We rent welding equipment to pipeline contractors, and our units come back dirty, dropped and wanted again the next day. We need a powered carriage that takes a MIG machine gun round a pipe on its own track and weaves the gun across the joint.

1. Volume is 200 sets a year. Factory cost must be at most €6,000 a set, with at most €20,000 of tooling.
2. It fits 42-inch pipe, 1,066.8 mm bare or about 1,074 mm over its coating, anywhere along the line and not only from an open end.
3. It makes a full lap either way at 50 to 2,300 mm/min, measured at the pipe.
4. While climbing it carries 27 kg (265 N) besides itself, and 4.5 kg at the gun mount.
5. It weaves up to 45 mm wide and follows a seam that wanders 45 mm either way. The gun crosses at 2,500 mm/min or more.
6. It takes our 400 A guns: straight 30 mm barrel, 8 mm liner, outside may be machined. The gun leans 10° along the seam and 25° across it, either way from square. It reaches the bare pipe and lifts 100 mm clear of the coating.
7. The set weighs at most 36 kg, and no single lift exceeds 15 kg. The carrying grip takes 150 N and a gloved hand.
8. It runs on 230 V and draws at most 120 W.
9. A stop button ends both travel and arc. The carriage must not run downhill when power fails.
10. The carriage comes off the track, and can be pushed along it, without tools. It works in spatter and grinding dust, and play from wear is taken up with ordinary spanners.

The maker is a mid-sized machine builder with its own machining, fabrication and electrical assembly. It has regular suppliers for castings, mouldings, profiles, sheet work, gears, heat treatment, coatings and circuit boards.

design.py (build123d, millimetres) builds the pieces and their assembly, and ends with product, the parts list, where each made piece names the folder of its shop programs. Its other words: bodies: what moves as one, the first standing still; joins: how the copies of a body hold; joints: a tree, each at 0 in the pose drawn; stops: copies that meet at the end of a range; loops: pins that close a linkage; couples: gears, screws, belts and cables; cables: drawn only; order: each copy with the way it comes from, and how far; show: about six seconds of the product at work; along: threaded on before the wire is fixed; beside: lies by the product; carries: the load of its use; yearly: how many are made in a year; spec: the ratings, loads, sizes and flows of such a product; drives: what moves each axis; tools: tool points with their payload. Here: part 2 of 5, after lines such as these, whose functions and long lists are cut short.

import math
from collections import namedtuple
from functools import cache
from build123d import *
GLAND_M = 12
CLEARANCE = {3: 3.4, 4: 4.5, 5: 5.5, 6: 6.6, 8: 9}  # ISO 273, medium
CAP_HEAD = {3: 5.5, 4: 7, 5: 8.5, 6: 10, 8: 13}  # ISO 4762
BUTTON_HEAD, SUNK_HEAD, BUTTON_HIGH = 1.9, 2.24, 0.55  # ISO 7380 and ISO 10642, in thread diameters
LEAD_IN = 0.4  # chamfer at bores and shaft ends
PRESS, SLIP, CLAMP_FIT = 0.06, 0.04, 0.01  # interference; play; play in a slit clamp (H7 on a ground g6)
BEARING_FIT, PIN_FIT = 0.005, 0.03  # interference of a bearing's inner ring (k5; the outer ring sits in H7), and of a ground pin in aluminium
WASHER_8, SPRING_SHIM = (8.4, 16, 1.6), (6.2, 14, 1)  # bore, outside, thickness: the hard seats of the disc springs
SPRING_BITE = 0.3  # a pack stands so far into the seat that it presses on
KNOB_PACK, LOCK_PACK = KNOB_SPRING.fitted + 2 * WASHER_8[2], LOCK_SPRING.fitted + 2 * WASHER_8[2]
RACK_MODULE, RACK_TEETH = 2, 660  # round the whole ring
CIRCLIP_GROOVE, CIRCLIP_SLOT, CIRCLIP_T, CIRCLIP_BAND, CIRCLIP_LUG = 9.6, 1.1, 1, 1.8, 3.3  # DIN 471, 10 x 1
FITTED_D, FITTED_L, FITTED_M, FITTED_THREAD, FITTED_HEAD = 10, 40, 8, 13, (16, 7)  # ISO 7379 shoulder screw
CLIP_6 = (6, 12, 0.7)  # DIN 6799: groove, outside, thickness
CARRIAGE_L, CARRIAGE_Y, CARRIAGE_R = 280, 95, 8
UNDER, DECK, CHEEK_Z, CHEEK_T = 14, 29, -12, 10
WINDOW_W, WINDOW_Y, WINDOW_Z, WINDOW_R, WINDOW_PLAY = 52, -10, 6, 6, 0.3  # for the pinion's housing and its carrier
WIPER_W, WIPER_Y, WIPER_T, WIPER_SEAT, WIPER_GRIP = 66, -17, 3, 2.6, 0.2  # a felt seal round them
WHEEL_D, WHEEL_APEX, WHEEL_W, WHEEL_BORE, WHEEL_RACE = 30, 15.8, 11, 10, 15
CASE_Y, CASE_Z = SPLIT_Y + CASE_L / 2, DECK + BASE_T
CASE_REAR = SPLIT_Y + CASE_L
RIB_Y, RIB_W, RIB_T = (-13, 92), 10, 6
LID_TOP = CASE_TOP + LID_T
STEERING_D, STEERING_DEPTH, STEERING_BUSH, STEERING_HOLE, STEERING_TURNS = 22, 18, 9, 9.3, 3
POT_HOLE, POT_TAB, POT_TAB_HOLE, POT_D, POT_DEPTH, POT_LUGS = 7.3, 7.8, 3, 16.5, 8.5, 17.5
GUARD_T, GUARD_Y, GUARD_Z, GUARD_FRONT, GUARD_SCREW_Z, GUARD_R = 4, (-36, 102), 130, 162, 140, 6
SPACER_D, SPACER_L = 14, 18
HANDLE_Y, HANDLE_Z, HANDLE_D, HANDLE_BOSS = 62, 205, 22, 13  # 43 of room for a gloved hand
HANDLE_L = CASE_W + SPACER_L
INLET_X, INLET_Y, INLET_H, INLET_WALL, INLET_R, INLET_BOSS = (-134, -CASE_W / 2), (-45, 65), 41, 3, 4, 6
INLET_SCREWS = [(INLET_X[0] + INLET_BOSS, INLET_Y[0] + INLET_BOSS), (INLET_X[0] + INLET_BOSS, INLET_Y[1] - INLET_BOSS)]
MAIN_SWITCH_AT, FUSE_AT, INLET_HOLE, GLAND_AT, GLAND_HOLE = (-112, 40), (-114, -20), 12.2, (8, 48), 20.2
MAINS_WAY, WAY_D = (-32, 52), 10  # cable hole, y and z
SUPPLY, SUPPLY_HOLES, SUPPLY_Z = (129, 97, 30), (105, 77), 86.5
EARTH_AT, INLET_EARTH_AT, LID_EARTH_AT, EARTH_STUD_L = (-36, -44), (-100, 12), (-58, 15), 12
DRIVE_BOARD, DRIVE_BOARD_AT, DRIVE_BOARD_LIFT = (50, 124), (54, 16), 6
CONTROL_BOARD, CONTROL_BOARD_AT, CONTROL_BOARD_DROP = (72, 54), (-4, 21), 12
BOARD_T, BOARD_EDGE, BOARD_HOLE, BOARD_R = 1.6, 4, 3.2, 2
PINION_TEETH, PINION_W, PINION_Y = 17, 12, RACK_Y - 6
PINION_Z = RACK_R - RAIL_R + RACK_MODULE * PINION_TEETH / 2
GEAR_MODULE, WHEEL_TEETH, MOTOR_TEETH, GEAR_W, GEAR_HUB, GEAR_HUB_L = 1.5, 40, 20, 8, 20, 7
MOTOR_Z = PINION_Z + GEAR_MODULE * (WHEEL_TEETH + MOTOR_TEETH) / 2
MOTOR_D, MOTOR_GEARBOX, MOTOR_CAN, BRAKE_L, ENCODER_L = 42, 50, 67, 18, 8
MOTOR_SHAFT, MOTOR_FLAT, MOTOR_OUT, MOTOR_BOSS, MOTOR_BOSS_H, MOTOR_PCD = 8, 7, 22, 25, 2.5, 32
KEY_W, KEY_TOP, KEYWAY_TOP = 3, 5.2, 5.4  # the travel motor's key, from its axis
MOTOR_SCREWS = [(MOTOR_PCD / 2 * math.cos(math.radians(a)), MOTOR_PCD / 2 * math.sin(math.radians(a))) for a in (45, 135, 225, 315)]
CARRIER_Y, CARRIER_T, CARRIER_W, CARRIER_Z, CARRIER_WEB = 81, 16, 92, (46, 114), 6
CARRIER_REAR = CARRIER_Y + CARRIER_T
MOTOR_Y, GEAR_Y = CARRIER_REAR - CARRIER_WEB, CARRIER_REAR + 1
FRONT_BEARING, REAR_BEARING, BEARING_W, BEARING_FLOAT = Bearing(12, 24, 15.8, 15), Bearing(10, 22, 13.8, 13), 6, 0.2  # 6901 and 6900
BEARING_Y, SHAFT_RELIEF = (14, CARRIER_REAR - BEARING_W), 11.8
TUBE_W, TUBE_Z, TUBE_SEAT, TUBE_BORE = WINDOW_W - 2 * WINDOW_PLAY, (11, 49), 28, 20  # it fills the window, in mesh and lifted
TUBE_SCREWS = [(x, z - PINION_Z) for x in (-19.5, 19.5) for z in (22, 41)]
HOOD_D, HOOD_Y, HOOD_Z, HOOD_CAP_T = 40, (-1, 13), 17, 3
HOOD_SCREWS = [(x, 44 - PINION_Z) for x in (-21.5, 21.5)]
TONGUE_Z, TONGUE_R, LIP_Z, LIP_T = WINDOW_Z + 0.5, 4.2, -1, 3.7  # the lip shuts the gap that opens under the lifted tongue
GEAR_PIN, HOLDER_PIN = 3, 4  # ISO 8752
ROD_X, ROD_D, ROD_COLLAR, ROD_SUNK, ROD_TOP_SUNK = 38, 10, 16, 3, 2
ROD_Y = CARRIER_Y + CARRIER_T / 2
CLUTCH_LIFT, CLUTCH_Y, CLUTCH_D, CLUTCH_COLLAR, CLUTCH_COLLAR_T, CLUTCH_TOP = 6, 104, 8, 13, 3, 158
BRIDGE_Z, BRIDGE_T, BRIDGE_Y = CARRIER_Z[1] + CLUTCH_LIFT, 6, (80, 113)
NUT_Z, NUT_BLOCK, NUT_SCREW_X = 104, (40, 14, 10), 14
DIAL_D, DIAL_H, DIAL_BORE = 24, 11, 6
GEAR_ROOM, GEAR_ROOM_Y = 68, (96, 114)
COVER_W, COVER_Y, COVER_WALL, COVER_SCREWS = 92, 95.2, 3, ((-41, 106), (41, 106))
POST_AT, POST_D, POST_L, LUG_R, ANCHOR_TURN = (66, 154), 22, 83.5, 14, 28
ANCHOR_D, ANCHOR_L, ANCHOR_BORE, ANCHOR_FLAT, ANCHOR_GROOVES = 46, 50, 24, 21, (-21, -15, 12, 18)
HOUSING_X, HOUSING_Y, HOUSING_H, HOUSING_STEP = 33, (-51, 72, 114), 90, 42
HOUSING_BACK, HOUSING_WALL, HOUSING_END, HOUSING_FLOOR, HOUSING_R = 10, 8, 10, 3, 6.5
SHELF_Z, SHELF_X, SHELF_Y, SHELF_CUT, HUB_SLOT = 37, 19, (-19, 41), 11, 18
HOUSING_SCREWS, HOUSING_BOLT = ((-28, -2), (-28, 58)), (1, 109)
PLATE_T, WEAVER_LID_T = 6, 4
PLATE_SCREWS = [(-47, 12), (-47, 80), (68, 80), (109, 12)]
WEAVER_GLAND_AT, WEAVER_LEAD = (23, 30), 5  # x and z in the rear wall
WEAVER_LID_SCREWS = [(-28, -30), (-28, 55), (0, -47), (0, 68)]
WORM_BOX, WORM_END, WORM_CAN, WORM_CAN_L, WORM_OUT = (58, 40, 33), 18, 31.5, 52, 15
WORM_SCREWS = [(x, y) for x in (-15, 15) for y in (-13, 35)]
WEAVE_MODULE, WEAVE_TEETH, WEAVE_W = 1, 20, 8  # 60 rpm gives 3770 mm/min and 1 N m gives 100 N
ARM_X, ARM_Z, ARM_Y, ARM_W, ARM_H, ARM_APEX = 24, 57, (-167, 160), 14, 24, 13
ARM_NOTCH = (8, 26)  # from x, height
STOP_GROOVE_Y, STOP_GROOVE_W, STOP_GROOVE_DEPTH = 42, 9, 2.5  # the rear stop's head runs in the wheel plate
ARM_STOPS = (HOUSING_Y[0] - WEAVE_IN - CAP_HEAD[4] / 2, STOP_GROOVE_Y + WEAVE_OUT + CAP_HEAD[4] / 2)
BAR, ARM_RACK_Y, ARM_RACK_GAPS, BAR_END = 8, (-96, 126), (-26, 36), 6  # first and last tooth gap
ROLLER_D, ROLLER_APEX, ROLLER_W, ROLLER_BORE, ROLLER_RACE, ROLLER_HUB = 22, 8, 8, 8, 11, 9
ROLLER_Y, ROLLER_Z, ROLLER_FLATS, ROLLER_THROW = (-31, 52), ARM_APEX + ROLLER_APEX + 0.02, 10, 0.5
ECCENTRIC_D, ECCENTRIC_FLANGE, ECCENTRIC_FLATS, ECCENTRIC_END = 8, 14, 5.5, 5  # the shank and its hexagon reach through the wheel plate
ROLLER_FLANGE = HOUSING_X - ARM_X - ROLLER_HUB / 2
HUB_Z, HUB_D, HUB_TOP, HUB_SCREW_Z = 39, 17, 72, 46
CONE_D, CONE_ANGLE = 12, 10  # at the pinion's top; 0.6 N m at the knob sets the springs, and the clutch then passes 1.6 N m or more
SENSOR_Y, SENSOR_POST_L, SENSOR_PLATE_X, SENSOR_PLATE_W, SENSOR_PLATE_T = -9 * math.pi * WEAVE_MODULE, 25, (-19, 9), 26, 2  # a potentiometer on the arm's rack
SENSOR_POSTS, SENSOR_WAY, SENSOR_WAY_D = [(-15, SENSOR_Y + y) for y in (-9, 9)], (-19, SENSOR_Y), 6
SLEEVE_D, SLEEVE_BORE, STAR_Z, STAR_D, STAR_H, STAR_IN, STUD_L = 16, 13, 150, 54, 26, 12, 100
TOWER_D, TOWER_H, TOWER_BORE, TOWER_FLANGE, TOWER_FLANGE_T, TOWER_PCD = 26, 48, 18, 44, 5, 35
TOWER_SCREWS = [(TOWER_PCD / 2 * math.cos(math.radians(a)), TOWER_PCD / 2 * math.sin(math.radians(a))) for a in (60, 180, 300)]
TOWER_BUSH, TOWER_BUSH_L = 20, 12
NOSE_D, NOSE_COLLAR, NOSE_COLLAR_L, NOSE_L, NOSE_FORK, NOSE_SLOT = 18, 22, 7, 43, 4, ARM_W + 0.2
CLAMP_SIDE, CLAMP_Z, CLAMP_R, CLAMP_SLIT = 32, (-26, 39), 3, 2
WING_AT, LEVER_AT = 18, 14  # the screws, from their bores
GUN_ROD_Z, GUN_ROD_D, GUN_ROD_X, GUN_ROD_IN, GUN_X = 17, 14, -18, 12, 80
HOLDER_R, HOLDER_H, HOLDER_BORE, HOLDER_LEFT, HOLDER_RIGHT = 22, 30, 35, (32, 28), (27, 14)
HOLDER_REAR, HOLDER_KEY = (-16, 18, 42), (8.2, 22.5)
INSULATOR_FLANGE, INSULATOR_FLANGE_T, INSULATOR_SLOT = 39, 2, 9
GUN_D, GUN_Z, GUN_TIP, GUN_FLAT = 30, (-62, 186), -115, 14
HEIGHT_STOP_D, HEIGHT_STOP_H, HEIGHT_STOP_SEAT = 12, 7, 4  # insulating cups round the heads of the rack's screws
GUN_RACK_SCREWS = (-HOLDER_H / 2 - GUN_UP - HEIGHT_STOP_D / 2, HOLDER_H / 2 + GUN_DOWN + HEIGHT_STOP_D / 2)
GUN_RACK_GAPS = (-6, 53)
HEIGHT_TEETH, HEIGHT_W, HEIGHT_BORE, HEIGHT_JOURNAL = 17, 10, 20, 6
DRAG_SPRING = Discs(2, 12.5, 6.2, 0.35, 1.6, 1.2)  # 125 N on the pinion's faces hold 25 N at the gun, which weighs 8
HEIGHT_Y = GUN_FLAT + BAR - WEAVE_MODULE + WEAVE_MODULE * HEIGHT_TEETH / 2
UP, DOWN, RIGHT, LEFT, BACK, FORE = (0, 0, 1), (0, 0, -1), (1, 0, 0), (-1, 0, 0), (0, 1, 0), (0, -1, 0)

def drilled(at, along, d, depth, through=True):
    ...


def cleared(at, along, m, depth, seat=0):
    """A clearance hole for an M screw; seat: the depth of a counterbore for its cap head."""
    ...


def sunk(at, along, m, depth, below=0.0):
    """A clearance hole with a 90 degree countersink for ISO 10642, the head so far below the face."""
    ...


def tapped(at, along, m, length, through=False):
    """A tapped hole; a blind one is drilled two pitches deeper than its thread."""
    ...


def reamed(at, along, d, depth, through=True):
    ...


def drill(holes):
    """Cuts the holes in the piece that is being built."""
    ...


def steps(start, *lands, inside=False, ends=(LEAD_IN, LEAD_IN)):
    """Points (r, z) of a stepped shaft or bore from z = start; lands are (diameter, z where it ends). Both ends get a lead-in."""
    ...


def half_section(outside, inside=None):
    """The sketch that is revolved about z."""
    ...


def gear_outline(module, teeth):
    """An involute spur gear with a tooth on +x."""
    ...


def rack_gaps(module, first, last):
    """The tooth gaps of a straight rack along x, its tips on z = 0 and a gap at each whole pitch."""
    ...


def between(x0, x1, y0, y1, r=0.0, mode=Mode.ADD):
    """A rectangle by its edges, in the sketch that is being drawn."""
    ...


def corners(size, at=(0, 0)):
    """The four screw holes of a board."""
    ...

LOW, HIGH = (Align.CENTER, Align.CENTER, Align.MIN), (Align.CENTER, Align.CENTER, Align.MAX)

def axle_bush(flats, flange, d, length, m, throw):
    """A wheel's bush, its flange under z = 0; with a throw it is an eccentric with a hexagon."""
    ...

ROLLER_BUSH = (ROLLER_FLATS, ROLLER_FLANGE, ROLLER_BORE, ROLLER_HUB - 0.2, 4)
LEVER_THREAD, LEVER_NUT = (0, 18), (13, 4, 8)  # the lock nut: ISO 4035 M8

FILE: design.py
def make_guard_plate():
    """Lies flat: x is the tractor's y, and y its height."""
    with BuildPart() as guard:
        with BuildSketch():
            rim = [(HANDLE_Y, HANDLE_Z, HANDLE_BOSS), (GUARD_Y[0] + GUARD_R, GUARD_FRONT - GUARD_R, GUARD_R),
                   (GUARD_Y[0] + GUARD_R, GUARD_Z + GUARD_R, GUARD_R), (GUARD_Y[1] - GUARD_R, GUARD_Z + GUARD_R, GUARD_R)]
            touching = []
            for (x0, y0, r0), (x1, y1, r1) in zip(rim, rim[1:] + rim[:1]):
                a = math.atan2(y1 - y0, x1 - x0) - math.acos((r0 - r1) / math.hypot(x1 - x0, y1 - y0))
                touching += [(x0 + r0 * math.cos(a), y0 + r0 * math.sin(a)), (x1 + r1 * math.cos(a), y1 + r1 * math.sin(a))]
            Polygon(*touching, align=None)
            for x, y, r in rim:
                with Locations((x, y)):
                    Circle(r)
            with Locations((HANDLE_Y, HANDLE_Z)):
                Circle(CLEARANCE[6] / 2, mode=Mode.SUBTRACT)
            with Locations(*[(y, GUARD_SCREW_Z) for y in RIB_Y]):
                Circle(CLEARANCE[5] / 2, mode=Mode.SUBTRACT)
        extrude(amount=GUARD_T)
    return guard.part


HANDLE = steps(0, (HANDLE_D, HANDLE_L))
HANDLE_HOLES = [tapped((0, 0, 0), UP, 6, 15), tapped((0, 0, HANDLE_L), DOWN, 6, 15)]


def make_handle():
    with BuildPart() as handle:
        revolve(half_section(HANDLE), Axis.Z)
        drill(HANDLE_HOLES)
    return handle.part


SPACER = steps(0, (SPACER_D, SPACER_L))
SPACER_HOLES = [drilled((0, 0, SPACER_L), DOWN, CLEARANCE[6], SPACER_L)]


def make_spacer():
    with BuildPart() as spacer:
        revolve(half_section(SPACER), Axis.Z)
        drill(SPACER_HOLES)
    return spacer.part


INLET_HOLES = [
    *[tapped((x, y, 0), UP, 4, 10) for x, y in INLET_SCREWS],
    *[drilled((x, y, INLET_H), DOWN, INLET_HOLE, INLET_WALL) for x, y in (MAIN_SWITCH_AT, FUSE_AT)], drilled((*INLET_EARTH_AT, INLET_H), DOWN, 4, INLET_WALL),
    drilled((INLET_X[0], GLAND_AT[0], GLAND_AT[1] - DECK), RIGHT, GLAND_HOLE, INLET_WALL),
    drilled((INLET_X[1], MAINS_WAY[0], MAINS_WAY[1] - DECK), LEFT, WAY_D, INLET_WALL)]


def make_inlet_box(holes=INLET_HOLES):
    """Holds the cord's gland, the main switch and the fuse; the carriage closes it from below."""
    with BuildPart() as box:
        with BuildSketch():
            between(*INLET_X, *INLET_Y, INLET_R)
        extrude(amount=INLET_H)
        with BuildSketch() as room:
            between(INLET_X[0] + INLET_WALL, INLET_X[1] - INLET_WALL, INLET_Y[0] + INLET_WALL, INLET_Y[1] - INLET_WALL)
            with Locations(*INLET_SCREWS):
                Rectangle(2 * INLET_BOSS, 2 * INLET_BOSS, mode=Mode.SUBTRACT)
            fillet(room.vertices(), 4.4)
        extrude(amount=INLET_H - INLET_WALL, mode=Mode.SUBTRACT)
        drill(holes)
    return box.part


def circuit_board(size):
    with BuildPart() as board:
        with BuildSketch():
            RectangleRounded(*size, BOARD_R)
            with Locations(*corners(size)):
                Circle(BOARD_HOLE / 2, mode=Mode.SUBTRACT)
        extrude(amount=BOARD_T)
    return board.part


def make_drive_board():
    return circuit_board(DRIVE_BOARD)


def make_control_board():
    return circuit_board(CONTROL_BOARD)


# ================================================================ travel drive and its clutch
CARRIER_MOTOR_HOLES = [sunk((x, CARRIER_T, MOTOR_Z - PINION_Z + z), FORE, 4, CARRIER_WEB) for x, z in MOTOR_SCREWS]
CARRIER_TUBE_HOLES = [cleared((x, CARRIER_T, z), FORE, 5, CARRIER_T, 5.5) for x, z in TUBE_SCREWS]
CARRIER_HOLES = [
    *CARRIER_MOTOR_HOLES, *CARRIER_TUBE_HOLES, drilled((0, CARRIER_T, MOTOR_Z - PINION_Z), FORE, 12, CARRIER_WEB),
    *[tapped((x, CARRIER_T, NUT_Z - PINION_Z), FORE, 4, CARRIER_T, True) for x in (-NUT_SCREW_X, NUT_SCREW_X)],
    *[reamed((x, CARRIER_T / 2, CARRIER_Z[1] - PINION_Z), DOWN, ROD_D, CARRIER_Z[1] - CARRIER_Z[0]) for x in (-ROD_X, ROD_X)]]


def make_carrier(holes=CARRIER_HOLES):
    """Carries the gearmotor and the pinion shaft, and slides on two rods; origin on that shaft, in its front face."""
    with BuildPart() as carrier:
        with BuildSketch(Plane.XZ) as front:
            between(-CARRIER_W / 2, CARRIER_W / 2, CARRIER_Z[0] - PINION_Z, CARRIER_Z[1] - PINION_Z)
            between(-TUBE_W / 2, TUBE_W / 2, TONGUE_Z - PINION_Z, CARRIER_Z[0] - PINION_Z)
            fillet([v for v in front.vertices() if abs(v.X) < TUBE_W / 2 + 1 and v.Y > 0], TONGUE_R)
            Circle(TUBE_SEAT / 2, mode=Mode.SUBTRACT)
        extrude(amount=-CARRIER_T)
        with BuildSketch(Plane.XZ):
            between(-TUBE_W / 2, TUBE_W / 2, LIP_Z - PINION_Z, TONGUE_Z - PINION_Z)
        extrude(amount=-LIP_T)
        for d, depth in ((MOTOR_D + 1, CARRIER_T - CARRIER_WEB), (MOTOR_BOSS + 0.1, CARRIER_T - CARRIER_WEB + MOTOR_BOSS_H + 0.2)):
            with BuildSketch(Plane.XZ):
                with Locations((0, MOTOR_Z - PINION_Z)):
                    Circle(d / 2)
            extrude(amount=-depth, mode=Mode.SUBTRACT)
        drill(holes)
    return carrier.part


TUBE_SEATS = [(FRONT_BEARING.outside, HOOD_Y[1], BEARING_Y[0] + BEARING_W), (REAR_BEARING.outside, BEARING_Y[1] - BEARING_FLOAT, CARRIER_REAR)]  # diameter, from, to
TUBE_HOLES = [drilled((0, CARRIER_REAR, 0), FORE, TUBE_BORE, CARRIER_REAR - HOOD_Y[1]),
              *[tapped((x, CARRIER_Y, z), FORE, 5, 16) for x, z in TUBE_SCREWS], *[tapped((x, HOOD_Y[0], z), BACK, 3, 7) for x, z in HOOD_SCREWS]]
ACROSS = lambda y: Plane.XZ.offset(-y)  # square to the shaft; a positive amount extrudes to the front


def make_bearing_tube(holes=TUBE_HOLES):
    """Houses the shaft and hoods the pinion, so that the case is shut toward the rail; origin on the shaft, over the rail's middle."""
    with BuildPart() as tube:
        with BuildSketch(ACROSS(CARRIER_REAR)):  # pilot in the carrier
            Circle((TUBE_SEAT - SLIP) / 2)
        extrude(amount=CARRIER_T)
        with BuildSketch(ACROSS(CARRIER_Y)):
            between(-TUBE_W / 2, TUBE_W / 2, TUBE_Z[0] - PINION_Z, TUBE_Z[1] - PINION_Z)
        extrude(amount=CARRIER_Y - HOOD_Y[1])
        with BuildSketch(ACROSS(HOOD_Y[1])):
            between(-TUBE_W / 2, TUBE_W / 2, HOOD_Z - PINION_Z, TUBE_Z[1] - PINION_Z)
            Circle(HOOD_D / 2, mode=Mode.SUBTRACT)
        extrude(amount=HOOD_Y[1] - HOOD_Y[0])
        for d, front, rear in TUBE_SEATS:
            with BuildSketch(ACROSS(rear)):
                Circle(d / 2)
            extrude(amount=rear - front, mode=Mode.SUBTRACT)
        drill(holes)
    return tube.part


def make_hood_cap():
    with BuildPart() as cap:
        with BuildSketch():
            between(-TUBE_W / 2, TUBE_W / 2, HOOD_Z - PINION_Z, TUBE_Z[1] - PINION_Z, 0.5)
            with Locations(*HOOD_SCREWS):
                Circle(CLEARANCE[3] / 2, mode=Mode.SUBTRACT)
        extrude(amount=HOOD_CAP_T)
    return cap.part


def make_wiper():
    """The drive's base presses it into its seat in the deck, and it bears on the bearing tube's three sides."""
    with BuildPart() as wiper:
        with BuildSketch() as plan:
            between(-WIPER_W / 2, WIPER_W / 2, WIPER_Y, CARRIAGE_Y)
            fillet(plan.vertices().group_by(Axis.Y)[0], WINDOW_R)
            between(WIPER_GRIP - TUBE_W / 2, TUBE_W / 2 - WIPER_GRIP, HOOD_Y[0] - HOOD_CAP_T + WIPER_GRIP, CARRIAGE_Y, mode=Mode.SUBTRACT)
        extrude(amount=WIPER_T)
    return wiper.part


SHAFT_L = GEAR_Y + GEAR_W + GEAR_HUB_L - PINION_Y
SHAFT_PIN_Z = SHAFT_L - GEAR_HUB_L / 2
SHAFT_SEATS = [(bearing.bore + BEARING_FIT, y - PINION_Y, y + BEARING_W - PINION_Y) for bearing, y in zip((FRONT_BEARING, REAR_BEARING), BEARING_Y)]
SHAFT_SEATS.append((REAR_BEARING.bore - SLIP / 2, CARRIER_REAR - PINION_Y, SHAFT_L))  # the gear wheel slides on, and turns until its pin goes in
PINION_SHAFT = steps(0, (RACK_MODULE * (PINION_TEETH + 2), PINION_W), (FRONT_BEARING.shoulder, SHAFT_SEATS[0][1]), SHAFT_SEATS[0][::2],
                     (SHAFT_RELIEF, SHAFT_SEATS[1][1]), SHAFT_SEATS[1][::2], SHAFT_SEATS[2][::2])
PINION_SHAFT_HOLES = [drilled((REAR_BEARING.bore / 2, 0, SHAFT_PIN_Z), LEFT, GEAR_PIN, REAR_BEARING.bore)]


def cut_teeth(module, teeth, start, width):
    """Cuts the gaps of a spur gear in the blank that is being built."""
    ring = Face(Wire.make_circle(module * (teeth + 4) / 2), [gear_outline(module, teeth).outer_wire()])
    extrude(Pos(0, 0, start) * ring, width, dir=UP, mode=Mode.SUBTRACT)


def make_pinion_shaft():
    with BuildPart() as shaft:
        revolve(half_section(PINION_SHAFT), Axis.Z)
        cut_teeth(RACK_MODULE, PINION_TEETH, 0, PINION_W)
        drill(PINION_SHAFT_HOLES)
    return shaft.part


GEAR_L = GEAR_W + GEAR_HUB_L
GEAR_WHEEL = steps(CARRIER_REAR - GEAR_Y, (REAR_BEARING.shoulder, 0), (GEAR_MODULE * (WHEEL_TEETH + 2), GEAR_W), (GEAR_HUB, GEAR_L), ends=(0, LEAD_IN))
GEAR_WHEEL_HOLES = [reamed((0, 0, GEAR_L), DOWN, REAR_BEARING.bore, GEAR_L + GEAR_Y - CARRIER_REAR),
                    drilled((GEAR_HUB / 2, 0, GEAR_L - GEAR_HUB_L / 2), LEFT, GEAR_PIN, GEAR_HUB)]


def make_gear_wheel():
    with BuildPart() as wheel:
        revolve(half_section(GEAR_WHEEL), Axis.Z)
        cut_teeth(GEAR_MODULE, WHEEL_TEETH, 0, GEAR_W)
        drill(GEAR_WHEEL_HOLES)
    return wheel.part


MOTOR_GEAR = steps(0, (GEAR_MODULE * (MOTOR_TEETH + 2), GEAR_W), (GEAR_HUB, GEAR_L))
MOTOR_GEAR_HOLES = [reamed((0, 0, GEAR_L), DOWN, MOTOR_SHAFT, GEAR_L),
                    tapped((GEAR_HUB / 2, 0, GEAR_L - GEAR_HUB_L / 2), LEFT, 4, (GEAR_HUB - MOTOR_SHAFT) / 2 + 0.5, True)]


def make_motor_gear():
    with BuildPart() as gear:
        revolve(half_section(MOTOR_GEAR), Axis.Z)
        cut_teeth(GEAR_MODULE, MOTOR_TEETH, 0, GEAR_W)
        Box(KEYWAY_TOP, KEY_W + SLIP / 2, GEAR_L, align=(Align.MIN, Align.CENTER, Align.MIN), mode=Mode.SUBTRACT)
        drill(MOTOR_GEAR_HOLES)
    return gear.part


ROD_TOP = BRIDGE_Z + ROD_TOP_SUNK - CASE_Z
GUIDE_ROD = steps(0.2 - ROD_SUNK, (ROD_D - SLIP, 0), (ROD_COLLAR, CARRIER_Z[0] - CASE_Z), (ROD_D - SLIP, ROD_TOP))
GUIDE_ROD_HOLES = [tapped((0, 0, 0.2 - ROD_SUNK), UP, 5, 13), tapped((0, 0, ROD_TOP), DOWN, 5, 10)]


def make_guide_rod():
    """The carrier comes down on its collar when the pinion is in mesh."""
    with BuildPart() as rod:
        revolve(half_section(GUIDE_ROD), Axis.Z)
        drill(GUIDE_ROD_HOLES)
    return rod.part


BRIDGE_ROD_HOLES = [cleared((x, ROD_Y, BRIDGE_T), DOWN, 5, BRIDGE_T) for x in (-ROD_X, ROD_X)]
BRIDGE_HOLES = [*BRIDGE_ROD_HOLES, reamed((0, CLUTCH_Y, 0), UP, CLUTCH_D, BRIDGE_T)]


def make_clutch_bridge(holes=BRIDGE_HOLES):
    with BuildPart() as bridge:
        with BuildSketch() as plan:
            between(-CARRIER_W / 2, CARRIER_W / 2, BRIDGE_Y[0], CARRIER_REAR)
            between(-NUT_SCREW_X, NUT_SCREW_X, *BRIDGE_Y)
            fillet(plan.vertices(), 4)
        extrude(amount=BRIDGE_T)
        with Locations((-ROD_X, ROD_Y, 0), (ROD_X, ROD_Y, 0)):
            Cylinder(ROD_D / 2, ROD_TOP_SUNK, align=LOW, mode=Mode.SUBTRACT)
        drill(holes)
    return bridge.part


CLUTCH_TIP = NUT_Z - NUT_BLOCK[2] / 2 - 1 - BRIDGE_Z  # the screw's origin is the top of its collar
CLUTCH_THREAD = (CLUTCH_TIP, -CLUTCH_COLLAR_T - 2.5)
CLUTCH_GROOVE = BRIDGE_T + 0.1
CLUTCH_SCREW = steps(CLUTCH_TIP, (CLUTCH_D, CLUTCH_THREAD[1]), (6.2, -CLUTCH_COLLAR_T), (CLUTCH_COLLAR, 0), (CLUTCH_D - SLIP, CLUTCH_GROOVE),
                     (CLIP_6[0], CLUTCH_GROOVE + CLIP_6[2] + 0.05), (CLUTCH_D - SLIP, LID_TOP + 1 - BRIDGE_Z), (DIAL_BORE - SLIP, CLUTCH_TOP - BRIDGE_Z), ends=(0.9, LEAD_IN))


def make_clutch_screw():
    """M8 left-hand: turned anticlockwise it lifts the pinion out of the rack."""
    with BuildPart() as screw:
        revolve(half_section(CLUTCH_SCREW), Axis.Z)
    return screw.part


CLUTCH_NUT_SCREWS = [cleared((x, NUT_BLOCK[1] / 2, 0), FORE, 4, NUT_BLOCK[1]) for x in (-NUT_SCREW_X, NUT_SCREW_X)]
CLUTCH_NUT_HOLES = [tapped((0, 0, NUT_BLOCK[2] / 2), DOWN, 8, NUT_BLOCK[2], True), *CLUTCH_NUT_SCREWS]


def make_clutch_nut(holes=CLUTCH_NUT_HOLES):
    with BuildPart() as nut:
        Box(*NUT_BLOCK)
        drill(holes)
    return nut.part


GEAR_COVER_HOLES = [tapped((x, y, 0), DOWN, 4, 10) for x, y in COVER_SCREWS]


def make_gear_cover(holes=GEAR_COVER_HOLES):
    """Keeps spatter off the gear wheel; it hangs under the drive's base, where its origin lies."""
    with BuildPart() as cover:
        with BuildSketch(ACROSS(COVER_Y)) as outline:
            between(-COVER_W / 2, COVER_W / 2, PINION_Z - DECK - GEAR_ROOM / 2 - COVER_WALL, 0)
            fillet(outline.vertices().group_by(Axis.Y)[0], 22)
        extrude(amount=COVER_Y - CASE_REAR)
        with BuildSketch(ACROSS(COVER_Y)):
            with Locations((0, PINION_Z - DECK)):
                Circle(GEAR_ROOM / 2)
                Rectangle(GEAR_ROOM, GEAR_ROOM, align=(Align.CENTER, Align.MIN))
        extrude(amount=COVER_Y - GEAR_ROOM_Y[1], mode=Mode.SUBTRACT)
        drill(holes)
    return cover.part


# ================================================================ cable anchor
ANCHOR_POST = steps(0, (POST_D, POST_L))
ANCHOR_POST_HOLES = [cleared((0, 0, POST_L), DOWN, 8, POST_L)]


def make_anchor_post():
    """One steel screw through it clamps base, post and anchor together."""
    with BuildPart() as post:
        revolve(half_section(ANCHOR_POST), Axis.Z)
        drill(ANCHOR_POST_HOLES)
    return post.part


ANCHOR_OUTSIDE = steps(-ANCHOR_L / 2, *[land for z in ANCHOR_GROOVES for land in ((ANCHOR_D, z), (ANCHOR_D - 5, z + 3))], (ANCHOR_D, ANCHOR_L / 2), ends=(1, 1))
ANCHOR_INSIDE = steps(-ANCHOR_L / 2, (ANCHOR_BORE, ANCHOR_L / 2), inside=True, ends=(0.8, 0.8))
ANCHOR_HOLES = [tapped((0, ANCHOR_FLAT, 0), FORE, 8, ANCHOR_FLAT - ANCHOR_BORE / 2 + 1, True), tapped((-ANCHOR_D / 2, 0, 0), RIGHT, 6, (ANCHOR_D - ANCHOR_BORE) / 2 + 0.5, True)]


def make_anchor_clamp(holes=ANCHOR_HOLES):
    """Holds the gun cable's connector, so that the feeder's lead doesn't drag on the weaver."""
    with BuildPart() as clamp:
        revolve(half_section(ANCHOR_OUTSIDE, ANCHOR_INSIDE), Axis.Z)
        with Locations((0, ANCHOR_FLAT, 0)):  # seat of the post
            Box(ANCHOR_D, ANCHOR_D, POST_D + 2, align=(Align.CENTER, Align.MIN, Align.CENTER), mode=Mode.SUBTRACT)
        drill(holes)
    return clamp.part


# ================================================================ weaver
HOUSING_BOLT_HOLES = [cleared((*HOUSING_BOLT, HOUSING_STEP), DOWN, 5, HOUSING_STEP)]
HOUSING_MOTOR_HOLES = [cleared((x, y, HOUSING_STEP), DOWN, 4, HOUSING_STEP - SHELF_Z) for x, y in WORM_SCREWS]
HOUSING_HOLES = [
    *HOUSING_BOLT_HOLES, *HOUSING_MOTOR_HOLES,
    *[tapped((x, y, 0), UP, 5, 13) for x, y in HOUSING_SCREWS],
    *[tapped((HOUSING_X, y, z), LEFT, 4, 12) for y, z in PLATE_SCREWS],
    *[tapped((x, y, HOUSING_H), DOWN, 4, 10) for x, y in WEAVER_LID_SCREWS],
    drilled((*SENSOR_WAY, HOUSING_STEP), DOWN, SENSOR_WAY_D, HOUSING_STEP - SHELF_Z),
    tapped((WEAVER_GLAND_AT[0], HOUSING_Y[2], WEAVER_GLAND_AT[1]), FORE, GLAND_M, HOUSING_END + HOUSING_R, True)]


def weaver_side(height):
    """The weaver's outline seen along x: tall over the arm's wheels, low over the motor."""
    front, step, rear = HOUSING_Y
    with BuildSketch(Plane.YZ) as side:
        Polygon((front, 0), (rear, 0), (rear, HOUSING_STEP), (step, HOUSING_STEP), (step, height), (front, height), align=None)
        fillet([v for v in side.vertices() if (v.X, v.Y) == (step, HOUSING_STEP)], 8.5)
    return side.sketch


def make_weaver_housing(holes=HOUSING_HOLES):
    front, step, rear = HOUSING_Y
    inner_front, inner_rear, back = front + HOUSING_WALL, step - HOUSING_WALL, HOUSING_BACK - HOUSING_X
    with BuildPart() as housing:
        extrude(weaver_side(HOUSING_H), HOUSING_X, both=True)
        with BuildSketch(Plane.YZ.offset(back)):  # rooms of the motor and of the arm, with the motor's shelf between them
            between(inner_front, rear - HOUSING_END, HOUSING_FLOOR, SHELF_Z, HOUSING_R)
            between(inner_front, inner_rear, HOUSING_STEP, 2 * HOUSING_H, HOUSING_R)
        extrude(amount=2 * HOUSING_X, mode=Mode.SUBTRACT)
        for x, y0, y1 in ((SHELF_X, inner_front, inner_rear), (SHELF_CUT, inner_front, SHELF_Y[0]), (SHELF_CUT, SHELF_Y[1], inner_rear), (-HUB_SLOT / 2 - 1, -HUB_SLOT / 2, HUB_SLOT / 2)):
            with BuildSketch(Plane.YZ.offset(x)):  # the shelf gives way to the wheels and to the motor's shaft
                between(y0, y1, SHELF_Z - 2 * HOUSING_R, HOUSING_STEP + 2 * HOUSING_R)
            extrude(amount=2 * HOUSING_X, mode=Mode.SUBTRACT)
        with BuildSketch(Plane.YZ.offset(ARM_NOTCH[0])):
            between(front, rear, ARM_Z - ARM_NOTCH[1] / 2, ARM_Z + ARM_NOTCH[1] / 2)
        extrude(amount=HOUSING_X, mode=Mode.SUBTRACT)
        drill(holes)
    return housing.part


ROLLERS = [(y, ARM_Z + k * ROLLER_Z) for k in (-1, 1) for y in ROLLER_Y]  # two fixed ones below, two eccentric ones above
ROLLER_SHIFT = (0, 0, ROLLER_THROW, ROLLER_THROW)
PLATE_SCREW_HOLES = [cleared((PLATE_T, y, z), LEFT, 4, PLATE_T) for y, z in PLATE_SCREWS]
WHEEL_PLATE_HOLES = PLATE_SCREW_HOLES + [reamed((0, y + shift, z), RIGHT, ECCENTRIC_D + 0.1, PLATE_T) if shift else tapped((0, y, z), RIGHT, 4, PLATE_T, True)
                                         for (y, z), shift in zip(ROLLERS, ROLLER_SHIFT)]


def make_wheel_plate(holes=WHEEL_PLATE_HOLES):
    with BuildPart() as plate:
        extrude(weaver_side(HOUSING_H + WEAVER_LID_T), PLATE_T, dir=RIGHT)
        fillet([e for e in plate.edges().filter_by(Axis.X) if e.center().Z > HOUSING_H or e.center().Y > HOUSING_Y[2] - 1], 3)
        with BuildSketch(Plane.YZ):
            with Locations((HOUSING_Y[1], ARM_Z)):
                SlotOverall(2 * (HOUSING_Y[1] - STOP_GROOVE_Y), STOP_GROOVE_W)
        extrude(amount=STOP_GROOVE_DEPTH, mode=Mode.SUBTRACT)
        drill(holes)
    return plate.part


WEAVER_LID_HOLES = [*[tapped((x, y, WEAVER_LID_T), DOWN, 4, WEAVER_LID_T, True) for x, y in TOWER_SCREWS], *[cleared((x, y, WEAVER_LID_T), DOWN, 4, WEAVER_LID_T) for x, y in WEAVER_LID_SCREWS],
                    *[drilled((x, y, WEAVER_LID_T), DOWN, 4.2, WEAVER_LID_T) for x, y in SENSOR_POSTS]]


def make_weaver_lid(holes=WEAVER_LID_HOLES):
    with BuildPart() as lid:
        with BuildSketch():
            between(-HOUSING_X, HOUSING_X - 0.3, *HOUSING_Y[:2], 1)
            Circle(TOWER_BORE / 2, mode=Mode.SUBTRACT)
        extrude(amount=WEAVER_LID_T)
        drill(holes)
    return lid.part


def make_sensor_plate():
    """Hangs under the weaver's lid and holds the potentiometer that tells where the arm is, whatever the clutch has done."""
    with BuildPart() as plate:
        with BuildSketch():
            between(*SENSOR_PLATE_X, SENSOR_Y - SENSOR_PLATE_W / 2, SENSOR_Y + SENSOR_PLATE_W / 2, 2)
            for spots, d in ((SENSOR_POSTS, CLEARANCE[3]), ([(0, SENSOR_Y)], STEERING_HOLE), ([(0, SENSOR_Y + POT_TAB)], POT_TAB_HOLE)):
                with Locations(*spots):
                    Circle(d / 2, mode=Mode.SUBTRACT)
        extrude(amount=SENSOR_PLATE_T)
    return plate.part


TOWER_OUTSIDE = steps(0, (TOWER_FLANGE, TOWER_FLANGE_T), (TOWER_D, TOWER_H))
TOWER_INSIDE = steps(0, (TOWER_BORE, TOWER_H - TOWER_BUSH_L), (TOWER_BUSH, TOWER_H), inside=True)
TOWER_HOLES = [cleared((x, y, TOWER_FLANGE_T), DOWN, 4, TOWER_FLANGE_T) for x, y in TOWER_SCREWS]


def make_clutch_tower():
    """Steadies the weaver's clutch knob, which stands clear above the guard."""
    with BuildPart() as tower:
        revolve(half_section(TOWER_OUTSIDE, TOWER_INSIDE), Axis.Z)
        drill(TOWER_HOLES)
    return tower.part


WEAVE_PINION_Z = ARM_Z - WEAVE_W / 2
HUB_L, HUB_BORE_L = HUB_TOP - HUB_Z, 14
CONE = lambda z: CONE_D / 2 + (WEAVE_W - z) * math.tan(math.radians(CONE_ANGLE))  # its radius, z over the pinion's underside
CONE_Z = WEAVE_PINION_Z - HUB_Z
CLUTCH_HUB = [*steps(0, (HUB_D, CONE_Z - 1), ends=(LEAD_IN, 0)), (CONE(-1), CONE_Z - 1), *steps(CONE_Z + WEAVE_W + 1, (2 * CONE(WEAVE_W + 1), HUB_L), ends=(0, LEAD_IN))]
CLUTCH_HUB_HOLES = [reamed((0, 0, 0), UP, MOTOR_SHAFT, HUB_BORE_L, False), tapped((0, 0, HUB_L), DOWN, 8, HUB_L - HUB_BORE_L, True),
                    tapped((HUB_D / 2, 0, HUB_SCREW_Z - HUB_Z), LEFT, 4, (HUB_D - MOTOR_SHAFT) / 2 + 0.5, True)]


def make_clutch_hub():
    """The knob and its springs press the loose pinion on its cone; slackened, the arm slides by hand."""
    with BuildPart() as hub:
        revolve(half_section(CLUTCH_HUB), Axis.Z)
        drill(CLUTCH_HUB_HOLES)
    return hub.part


WEAVE_PINION = steps(0, (WEAVE_MODULE * (WEAVE_TEETH + 2), WEAVE_W), ends=(0.3, 0.3))
WEAVE_PINION_INSIDE = [(CONE(0.3) + 0.3, 0), (CONE(0.3), 0.3), (CONE(WEAVE_W), WEAVE_W)]


def make_weave_pinion():
    with BuildPart() as pinion:
        revolve(half_section(WEAVE_PINION, WEAVE_PINION_INSIDE), Axis.Z)
        cut_teeth(WEAVE_MODULE, WEAVE_TEETH, 0, WEAVE_W)
    return pinion.part


SLEEVE_L = STAR_Z - KNOB_PACK - WEAVE_PINION_Z - WEAVE_W
SLEEVE_OUTSIDE, SLEEVE_INSIDE = steps(0, (SLEEVE_D - 2 * SLIP, SLEEVE_L), ends=(0.3, 0.3)), steps(0, (SLEEVE_BORE, SLEEVE_L), ends=(0, 0))


def make_clutch_sleeve():
    with BuildPart() as sleeve:
        revolve(half_section(SLEEVE_OUTSIDE, SLEEVE_INSIDE), Axis.Z)
    return sleeve.part


ARM_FLANK, ARM_TIP = ARM_APEX - ARM_W / 2, ARM_APEX - ARM_H / 2
ARM_SECTION = [(ARM_W / 2, -ARM_FLANK), (ARM_W / 2, ARM_FLANK), (ARM_TIP, ARM_H / 2), (-ARM_TIP, ARM_H / 2),
               (-ARM_W / 2, ARM_FLANK), (-ARM_W / 2, -ARM_FLANK), (-ARM_TIP, -ARM_H / 2), (ARM_TIP, -ARM_H / 2)]  # (x, z)
ARM_RACK_SCREWS = (ARM_RACK_Y[0] + BAR_END, ARM_RACK_Y[1] - BAR_END)
ARM_RACK_BOLTS = [sunk((ARM_W / 2, y, 0), LEFT, 4, ARM_W) for y in ARM_RACK_SCREWS]
ARM_STOP_HOLES = [tapped((ARM_W / 2, y, 0), LEFT, 4, ARM_W, True) for y in ARM_STOPS]
ARM_HOLES = [*ARM_RACK_BOLTS, *ARM_STOP_HOLES, tapped((0, ARM_Y[0], 0), BACK, 8, 14)]


def make_weaver_arm():
    """An extrusion with a 90 degree V along its top and its underside."""
    with BuildPart() as arm:
        with BuildSketch(Plane.XZ.offset(-ARM_Y[1])):
            Polygon(*ARM_SECTION, align=None)
        extrude(amount=ARM_Y[1] - ARM_Y[0])
        drill(ARM_HOLES)
    return arm.part


def straight_rack(ends, gaps, holes):
    with BuildPart() as rack:
        with BuildSketch():
            between(*ends, -BAR / 2, BAR / 2)
        extrude(amount=-BAR)
        extrude(rack_gaps(WEAVE_MODULE, *gaps), BAR, both=True, mode=Mode.SUBTRACT)
        drill(holes)
    return rack.part


ARM_RACK_HOLES = [tapped((x, 0, -BAR), UP, 4, BAR, True) for x in ARM_RACK_SCREWS]


def make_arm_rack():
    return straight_rack(ARM_RACK_Y, ARM_RACK_GAPS, ARM_RACK_HOLES)


def make_roller_bush():
    return axle_bush(*ROLLER_BUSH, 0)


ROLLER_ECCENTRIC = steps(-ROLLER_FLANGE, (ECCENTRIC_FLANGE, -1), (ROLLER_RACE, 0), (ROLLER_BORE - SLIP / 2, ROLLER_HUB - 0.2), ends=(0.3, 0.3))
ECCENTRIC_THREAD = (-ROLLER_FLANGE - PLATE_T - LEVER_NUT[1] - 1, 1.5 - ROLLER_FLANGE - PLATE_T)
ROLLER_ECCENTRIC_HOLES = [drilled((ROLLER_THROW, 0, ROLLER_HUB), DOWN, 4.2, ROLLER_HUB + ROLLER_FLANGE),
                          tapped((ROLLER_THROW, 0, -ROLLER_FLANGE), DOWN, 4, PLATE_T)._replace(mouth=0)]


def make_roller_eccentric():
    """Reaches through the wheel plate: one spanner turns its hexagon, another the lock nut."""
    with BuildPart() as bush:
        revolve(half_section(ROLLER_ECCENTRIC), Axis.Z)
        add(Pos(ROLLER_THROW, 0, ECCENTRIC_THREAD[0]) * OVER * make_hexagon(ECCENTRIC_FLATS, ECCENTRIC_END, shank=(ECCENTRIC_D, 1 - ROLLER_FLANGE - ECCENTRIC_THREAD[0])))
        drill(ROLLER_ECCENTRIC_HOLES)
    return bush.part


ARM_NOSE = steps(-NOSE_L, (NOSE_D - CLAMP_FIT, -NOSE_COLLAR_L), (NOSE_COLLAR, NOSE_FORK), ends=(0.6, LEAD_IN))
ARM_NOSE_HOLES = [cleared((0, 0, -NOSE_L), UP, 8, NOSE_L + NOSE_FORK)]


def make_arm_nose(holes=ARM_NOSE_HOLES):
    """A screw draws it on to the arm's end; its fork takes the arm's flats, so that it can't turn."""
    with BuildPart() as nose:
        revolve(half_section(ARM_NOSE), Axis.Z)
        Box(NOSE_SLOT, NOSE_COLLAR, NOSE_FORK, align=LOW, mode=Mode.SUBTRACT)
        drill(holes)
    return nose.part


# ================================================================ gun mount
CLAMP_JAW = (CLAMP_SIDE - CLAMP_SLIT) / 2
CLAMP_SCREW_HOLES = [cleared((-CLAMP_SIDE / 2, 0, -WING_AT), RIGHT, 6, CLAMP_JAW), cleared((0, -CLAMP_SIDE / 2, GUN_ROD_Z + LEVER_AT), BACK, 6, CLAMP_JAW)]
CROSS_CLAMP_HOLES = [
    *CLAMP_SCREW_HOLES, reamed((0, CLAMP_SIDE / 2, 0), FORE, NOSE_D, CLAMP_SIDE), reamed((CLAMP_SIDE / 2, 0, GUN_ROD_Z), LEFT, GUN_ROD_D, CLAMP_SIDE),
    tapped((CLAMP_SIDE / 2, 0, -WING_AT), LEFT, 6, CLAMP_JAW + CLAMP_SLIT, True),
    tapped((0, CLAMP_SIDE / 2, GUN_ROD_Z + LEVER_AT), FORE, 6, CLAMP_JAW + CLAMP_SLIT, True)]


def make_cross_clamp(holes=CROSS_CLAMP_HOLES):
    """Two slit clamps at right angles: on the arm's nose for the lead angle, on the gun rod for the work angle."""
    with BuildPart() as clamp:
        with BuildSketch(Plane.XZ):
            between(-CLAMP_SIDE / 2, CLAMP_SIDE / 2, *CLAMP_Z, CLAMP_R)
        extrude(amount=CLAMP_SIDE / 2, both=True)
        if holes:
            Box(CLAMP_SLIT, CLAMP_SIDE, -CLAMP_Z[0], align=HIGH, mode=Mode.SUBTRACT)
            with Locations((0, 0, GUN_ROD_Z)):
                Box(CLAMP_SIDE, CLAMP_SLIT, CLAMP_Z[1], align=LOW, mode=Mode.SUBTRACT)
        drill(holes)
    return clamp.part


GUN_ROD_END = GUN_X - HOLDER_LEFT[0] + GUN_ROD_IN
GUN_ROD = steps(GUN_ROD_X, (GUN_ROD_D - CLAMP_FIT, GUN_ROD_END), ends=(1, LEAD_IN))
GUN_ROD_HOLES = [drilled((GUN_ROD_D / 2, 0, GUN_ROD_END - GUN_ROD_IN / 2), LEFT, HOLDER_PIN, GUN_ROD_D)]

def make_gun_rod():
    with BuildPart() as rod:
        revolve(half_section(GUN_ROD), Axis.Z)
        drill(GUN_ROD_HOLES)
    return rod.part


HEIGHT_FLOOR = -HEIGHT_W / 2 - DRAG_SPRING.fitted - SPRING_SHIM[2]
GUN_HOLDER_HOLES = [
    drilled((GUN_ROD_IN / 2 - HOLDER_LEFT[0], 0, HOLDER_H / 2), DOWN, HOLDER_PIN, HOLDER_H)._replace(mouth=HOLDER_PIN + 2 * LEAD_IN),
    reamed((HEIGHT_FLOOR, HEIGHT_Y, 0), LEFT, HEIGHT_JOURNAL, HEIGHT_FLOOR - HOLDER_REAR[0]),
    tapped((HOLDER_RIGHT[0], 0, 0), LEFT, 6, HOLDER_RIGHT[0] - HOLDER_BORE / 2 + 0.5, True)]


def make_gun_holder(holes=GUN_HOLDER_HOLES):
    with BuildPart() as holder:
        with BuildSketch() as plan:
            Circle(HOLDER_R)
            between(-HOLDER_LEFT[0], 0, -HOLDER_LEFT[1] / 2, HOLDER_LEFT[1] / 2)
            between(0, HOLDER_RIGHT[0], -HOLDER_RIGHT[1] / 2, HOLDER_RIGHT[1] / 2)
            Polygon((-HOLDER_LEFT[0], 0), (HOLDER_RIGHT[0], 0), (HOLDER_RIGHT[0], HOLDER_RIGHT[1] / 2), (HOLDER_REAR[1], HOLDER_R - 6), (HOLDER_REAR[1], HOLDER_REAR[2]),
                    (HOLDER_REAR[0], HOLDER_REAR[2]), (HOLDER_REAR[0], HOLDER_R + 2), (-HOLDER_LEFT[0], HOLDER_LEFT[1] / 2), align=None)
            fillet([v for v in plan.vertices() if -HOLDER_R < v.Y < -1 and abs(math.hypot(v.X, v.Y) - HOLDER_R) < 0.01 or (v.X, v.Y) in ((HOLDER_REAR[1], HOLDER_R - 6), (HOLDER_REAR[0], HOLDER_R + 2))], 5.5)
            fillet(plan.vertices().group_by(Axis.Y)[-1], 2)
            Circle(HOLDER_BORE / 2, mode=Mode.SUBTRACT)
        extrude(amount=HOLDER_H / 2, both=True)
        if holes:
            with BuildSketch():  # keyway for the gun's rack
                between(-HOLDER_KEY[0] / 2, HOLDER_KEY[0] / 2, 0, HOLDER_KEY[1])
            extrude(amount=HOLDER_H, both=True, mode=Mode.SUBTRACT)
            with BuildSketch(Plane.YZ.offset(GUN_ROD_IN - HOLDER_LEFT[0])):  # seat of the gun rod
                Circle(GUN_ROD_D / 2)
            extrude(amount=-HOLDER_R, mode=Mode.SUBTRACT)
            with BuildSketch(Plane.YZ.offset(HEIGHT_FLOOR)):  # room of the height pinion
                with Locations((HEIGHT_Y, 0)):
                    Circle(HEIGHT_BORE / 2)
            extrude(amount=HOLDER_REAR[1] - HEIGHT_FLOOR, mode=Mode.SUBTRACT)
        drill(holes)
    return holder.part


INSULATOR_OUTSIDE = steps(-HOLDER_H / 2, (HOLDER_BORE - SLIP, HOLDER_H / 2), (INSULATOR_FLANGE, HOLDER_H / 2 + INSULATOR_FLANGE_T), ends=(LEAD_IN, 0))
INSULATOR_INSIDE = steps(-HOLDER_H / 2, (GUN_D + SLIP, HOLDER_H / 2 + INSULATOR_FLANGE_T), inside=True)
INSULATOR_HOLES = [drilled((HOLDER_BORE / 2, 0, 0), LEFT, 6.2, (HOLDER_BORE - GUN_D) / 2 + 0.5)]


def make_insulating_sleeve():
    """Keeps welding current out of the frame; sleeves with other bores take guns from 16 mm."""
    with BuildPart() as sleeve:
        revolve(half_section(INSULATOR_OUTSIDE, INSULATOR_INSIDE), Axis.Z)
        Box(INSULATOR_SLOT, INSULATOR_FLANGE, 2 * HOLDER_H, align=(Align.CENTER, Align.MIN, Align.CENTER), mode=Mode.SUBTRACT)
        drill(INSULATOR_HOLES)
    return sleeve.part


GUN_RACK_ENDS = (GUN_RACK_SCREWS[0] - BAR_END, GUN_RACK_SCREWS[1] + BAR_END)
GUN_RACK_HOLES = [cleared((x, 0, 0), DOWN, 3, BAR) for x in GUN_RACK_SCREWS]


def make_gun_rack():
    return straight_rack(GUN_RACK_ENDS, GUN_RACK_GAPS, GUN_RACK_HOLES)


HEIGHT_STOP = steps(0, (HEIGHT_STOP_D, HEIGHT_STOP_H))
HEIGHT_STOP_HOLES = [cleared((0, 0, HEIGHT_STOP_H), DOWN, 3, HEIGHT_STOP_H, HEIGHT_STOP_SEAT)]


def make_height_stop():
    """Meets the holder at an end of the gun's stroke, and keeps the screw, which is live with the barrel, 3 away from it."""
    with BuildPart() as stop:
        revolve(half_section(HEIGHT_STOP), Axis.Z)
        drill(HEIGHT_STOP_HOLES)
    return stop.part


HEIGHT_PINION = steps(HOLDER_REAR[0] + 1, (HEIGHT_JOURNAL - SLIP, -HEIGHT_W / 2), (WEAVE_MODULE * (HEIGHT_TEETH + 2), HEIGHT_W / 2), (HEIGHT_JOURNAL - SLIP, HOLDER_REAR[1] + 9))


def make_height_pinion():
    with BuildPart() as pinion:
        revolve(half_section(HEIGHT_PINION), Axis.Z)
        cut_teeth(WEAVE_MODULE, HEIGHT_TEETH, -HEIGHT_W / 2, HEIGHT_W)
    return pinion.part


HEIGHT_BUSH = steps(HEIGHT_W / 2, (HEIGHT_BORE + PRESS, HOLDER_REAR[1]), ends=(0.6, LEAD_IN))
HEIGHT_BUSH_HOLES = [reamed((0, 0, HOLDER_REAR[1]), DOWN, HEIGHT_JOURNAL, HOLDER_REAR[1] - HEIGHT_W / 2)]


def make_height_bush():
    with BuildPart() as bush:
        revolve(half_section(HEIGHT_BUSH), Axis.Z)
        drill(HEIGHT_BUSH_HOLES)
    return bush.part


# ================================================================ standard parts
def socket(m, top, depth):
    """Cuts a screw's hexagon socket."""
    extrude(Pos(0, 0, top) * Face(Wire.make_polygon([Vector(0.42 * m, 0).rotate(Axis.Z, 60 * k) for k in range(6)])), depth, dir=DOWN, mode=Mode.SUBTRACT)


def make_cap_screw(m, length):
    with BuildPart() as screw:
        revolve(half_section(steps(-length, (m, 0), (CAP_HEAD[m], m), ends=(0.1 * m, 0.1 * m))), Axis.Z)
        socket(m, m, 0.55 * m)
    return screw.part


def make_button_screw(m, length):
    r, high = BUTTON_HEAD * m / 2, BUTTON_HIGH * m
    with BuildPart() as screw:
        with BuildSketch(Plane.XZ):
            with BuildLine():
                Polyline((0.45 * m, high), (0, high), (0, -length), (0.4 * m, -length), (m / 2, 0.1 * m - length), (m / 2, 0), (r, 0), (r, 0.08 * m))
                RadiusArc((r, 0.08 * m), (0.45 * m, high), -1.1 * m)
            make_face()
        revolve(axis=Axis.Z)
        socket(0.85 * m, high, 0.35 * m)
    return screw.part


def make_sunk_screw(m, length):
    r = SUNK_HEAD * m / 2
    with BuildPart() as screw:
        revolve(half_section([(0.4 * m, -length), (m / 2, 0.1 * m - length), (m / 2, m / 2 - r), (r, 0)]), Axis.Z)
        socket(0.85 * m, 0, 0.4 * m)
    return screw.part


def make_shoulder_screw():
    """Its tip is at z = 0."""
    head = FITTED_THREAD + FITTED_L
    with BuildPart() as screw:
        revolve(half_section(steps(0, (FITTED_M, FITTED_THREAD), (FITTED_D - SLIP / 2, head), (FITTED_HEAD[0], head + FITTED_HEAD[1]), ends=(0.8, 0.8))), Axis.Z)
        socket(0.85 * FITTED_M, head + FITTED_HEAD[1], 4)
    return screw.part


def make_set_screw(m, length):
    with BuildPart() as screw:
        revolve(half_section(steps(-length, (m, 0), ends=(0.1 * m, 0))), Axis.Z)
        socket(0.65 * m, 0, 0.45 * m)
    return screw.part


def make_hexagon(flats, high, bore=0.0, shank=None):
    """A nut, or with a shank (diameter, length) a bolt."""
    with BuildPart() as part:
        with BuildSketch():
            RegularPolygon(flats / 2, 6, major_radius=False)
        extrude(amount=high)
        if bore:
            Cylinder(bore / 2, high, align=LOW, mode=Mode.SUBTRACT)
        if shank:
            revolve(half_section(steps(-shank[1], (shank[0], 0), ends=(0.1 * shank[0], 0))), Axis.Z)
    return part.part


def make_ring(bore, outside, thick):
    """A washer, shim, bush or bearing ring."""
    with BuildPart() as ring:
        Cylinder(outside / 2, thick, align=LOW)
        Cylinder(bore / 2, thick, align=LOW, mode=Mode.SUBTRACT)
    return ring.part


def make_dowel(d, length):
    """ISO 8734: the 15 degree lead is at z = 0."""
    with BuildPart() as dowel:
        revolve(half_section([(d / 2 - 0.2 * d * math.tan(math.radians(15)), 0), (d / 2, 0.2 * d), (d / 2, length)]), Axis.Z)
        fillet(dowel.edges().sort_by(Axis.Z)[-1], 0.08 * d)
    return dowel.part


def make_spring_pin(d, length):
    with BuildPart() as pin:
        revolve(half_section(steps(0, (d, length), ends=(0.1 * d, 0.1 * d)), [(0.3 * d, 0), (0.3 * d, length)]), Axis.Z)
        Box(0.12 * d, d, length, align=(Align.CENTER, Align.MIN, Align.MIN), mode=Mode.SUBTRACT)
    return pin.part


def make_stud(m, length):
    with BuildPart() as stud:
        revolve(half_section(steps(-length, (m, 0), ends=(0.6, 0))), Axis.Z)
    return stud.part


def make_clinch_stud(m, length):
    """z = 0 is flush with the sheet's far face."""
    with BuildPart() as stud:
        revolve(half_section(steps(0, (m, length), ends=(0, 0.45))), Axis.Z)
    return stud.part


def make_clip(groove, outside, thick):
    with BuildPart() as clip:
        with BuildSketch():
            Circle(outside / 2)
            Circle(groove / 2, mode=Mode.SUBTRACT)
            between(0, outside, -0.42 * groove, 0.42 * groove, mode=Mode.SUBTRACT)
        extrude(amount=thick)
    return clip.part


def make_circlip():
    """DIN 471, as it sits in its groove; the gap is at -y."""
    inner, gap, lug = CIRCLIP_GROOVE / 2, 2.4, 3
    with BuildPart() as clip:
        with BuildSketch():
            with Locations((0, 0.2 * CIRCLIP_BAND)):
                Circle(inner + 0.8 * CIRCLIP_BAND)
            between(-gap / 2 - lug, gap / 2 + lug, -inner - CIRCLIP_LUG, 0)
            Circle(inner + CIRCLIP_LUG, mode=Mode.INTERSECT)
            Circle(inner, mode=Mode.SUBTRACT)
            between(-gap / 2, gap / 2, -2 * inner, 0, mode=Mode.SUBTRACT)
            with Locations(*[(side * (gap + lug) / 2, -6) for side in (-1, 1)]):
                Circle(0.75, mode=Mode.SUBTRACT)
        extrude(amount=CIRCLIP_T)
    return clip.part


def make_spring_pack(discs):
    """The end discs bear with their outer edges; the pack's seat is at z = 0."""
    count, thick = discs.count // discs.nested, discs.thick * discs.nested
    rim, hole, land, high = discs.outside / 2, discs.bore / 2, 0.2, (discs.fitted + SPRING_BITE) / count
    slit = lambda at_rim, at_hole: [(rim, at_rim - 0.05), (hole + land, at_hole - 0.05), (hole + land, at_hole + 0.05), (rim, at_rim + 0.05)] if discs.nested == 2 else []  # parts two nested discs
    outside, inside = [], [(rim - land, -SPRING_BITE)]
    for pair in range(count // 2):
        foot, waist, top = [(2 * pair + k) * high - SPRING_BITE for k in range(3)]
        outside += [*slit(foot + thick / 2, waist - thick / 2), (rim, foot + thick), (hole + land, waist), (rim, top - thick), *slit(top - thick / 2, waist + thick / 2)]
        inside += [(hole, waist - thick), (hole, waist + thick), (rim - land, top)]
    with BuildPart() as pack:
        revolve(half_section([(rim, -SPRING_BITE), *outside, (rim, discs.fitted)], inside), Axis.Z)
    return pack.part


def make_standoff():
    with BuildPart() as standoff:
        add(make_hexagon(5.5, DRIVE_BOARD_LIFT, shank=(3, 6)))
        with Locations((0, 0, DRIVE_BOARD_LIFT)):
            Cylinder(1.5, 5.2, align=HIGH, mode=Mode.SUBTRACT)
    return standoff.part


def make_guide_wheel():
    """The outer ring of a double-row V wheel with a 90 degree ridge."""
    flank, tip = WHEEL_APEX - WHEEL_W / 2 + 0.25, WHEEL_APEX - WHEEL_D / 2
    with BuildPart() as wheel:
        revolve(half_section([(flank, 0.25), (WHEEL_D / 2, WHEEL_W / 2 - tip), (WHEEL_D / 2, WHEEL_W / 2 + tip), (flank, WHEEL_W - 0.25)],
                             [(WHEEL_RACE / 2 + 0.03, 0.25), (WHEEL_RACE / 2 + 0.03, WHEEL_W - 0.25)]), Axis.Z)
    return wheel.part


def make_roller():
    """The outer ring of a V wheel with a 90 degree groove."""
    r, half, mouth = ROLLER_D / 2, ROLLER_W / 2, ROLLER_D / 2 - ROLLER_APEX
    with BuildPart() as roller:
        revolve(half_section([(r, -half), (r, -mouth), (ROLLER_APEX, 0), (r, mouth), (r, half)], [(ROLLER_RACE / 2 + 0.03, -half), (ROLLER_RACE / 2 + 0.03, half)]), Axis.Z)
    return roller.part


# ---------------------------------------------------------------- motors
def make_travel_gearbox():
    with BuildPart() as box:
        revolve(half_section(steps(-MOTOR_GEARBOX, (MOTOR_D, -9.5), (MOTOR_D - 0.8, -9), (MOTOR_D, 0), (MOTOR_BOSS, MOTOR_BOSS_H))), Axis.Z)
        with Locations(*MOTOR_SCREWS):
            Cylinder(2, 8, align=HIGH, mode=Mode.SUBTRACT)
        Cylinder(MOTOR_SHAFT / 2 + 0.05, 16, mode=Mode.SUBTRACT)
    return box.part


def make_can(d, length, plug=True):
    """A motor, brake or encoder can from z = 0 down, with its plug at -y."""
    with BuildPart() as can:
        revolve(half_section(steps(-length, (d, 0), ends=(1, LEAD_IN))), Axis.Z)
        if plug:
            with Locations((0, -d / 2, 3.5 - length)):
                Box(10, 6, 5)
    return can.part


def make_flat_shaft(inside, out, flat):
    with BuildPart() as shaft:
        revolve(half_section(steps(-inside, (MOTOR_SHAFT, out))), Axis.Z)
        with Locations((MOTOR_FLAT, 0, out)):
            Box(MOTOR_SHAFT, MOTOR_SHAFT, flat, align=HIGH, mode=Mode.SUBTRACT)
    return shaft.part


def make_keyed_shaft():
    with BuildPart() as shaft:
        revolve(half_section(steps(-7.9, (MOTOR_SHAFT, MOTOR_OUT))), Axis.Z)
        with Locations((0, 0, MOTOR_OUT - 1)):
            Box(KEY_TOP, KEY_W, GEAR_L - 1, align=(Align.MIN, Align.CENTER, Align.MAX))
    return shaft.part


def make_weave_gearbox():
    long, wide, high = WORM_BOX
    with BuildPart() as box:
        with BuildSketch():
            between(-wide / 2, wide / 2, -WORM_END, long - WORM_END, 3)
        extrude(amount=-high)
        Cylinder(6.5, 1, align=LOW)
        Cylinder(MOTOR_SHAFT / 2 + 0.05, 2 * high, mode=Mode.SUBTRACT)
        with Locations(*WORM_SCREWS):
            Cylinder(2, 6, align=HIGH, mode=Mode.SUBTRACT)
    return box.part


# ---------------------------------------------------------------- electrics
SUPPLY_STEP, SUPPLY_PITCH, SUPPLY_BLOCK, SUPPLY_SCREW_Z, SUPPLY_COVER_Z, SUPPLY_THREAD = 17, 9.5, 68, 19.5, 22.5, 3
SUPPLY_SPOTS = [(i * SUPPLY_HOLES[0] / 2, j * SUPPLY_HOLES[1] / 2) for i in (-1, 1) for j in (-1, 1)]
SUPPLY_TERMINALS = [((SUPPLY[0] - SUPPLY_STEP) / 2, -31 + SUPPLY_PITCH * k) for k in range(7)]  # L, N, earth, 0 V, 0 V, 24 V, 24 V
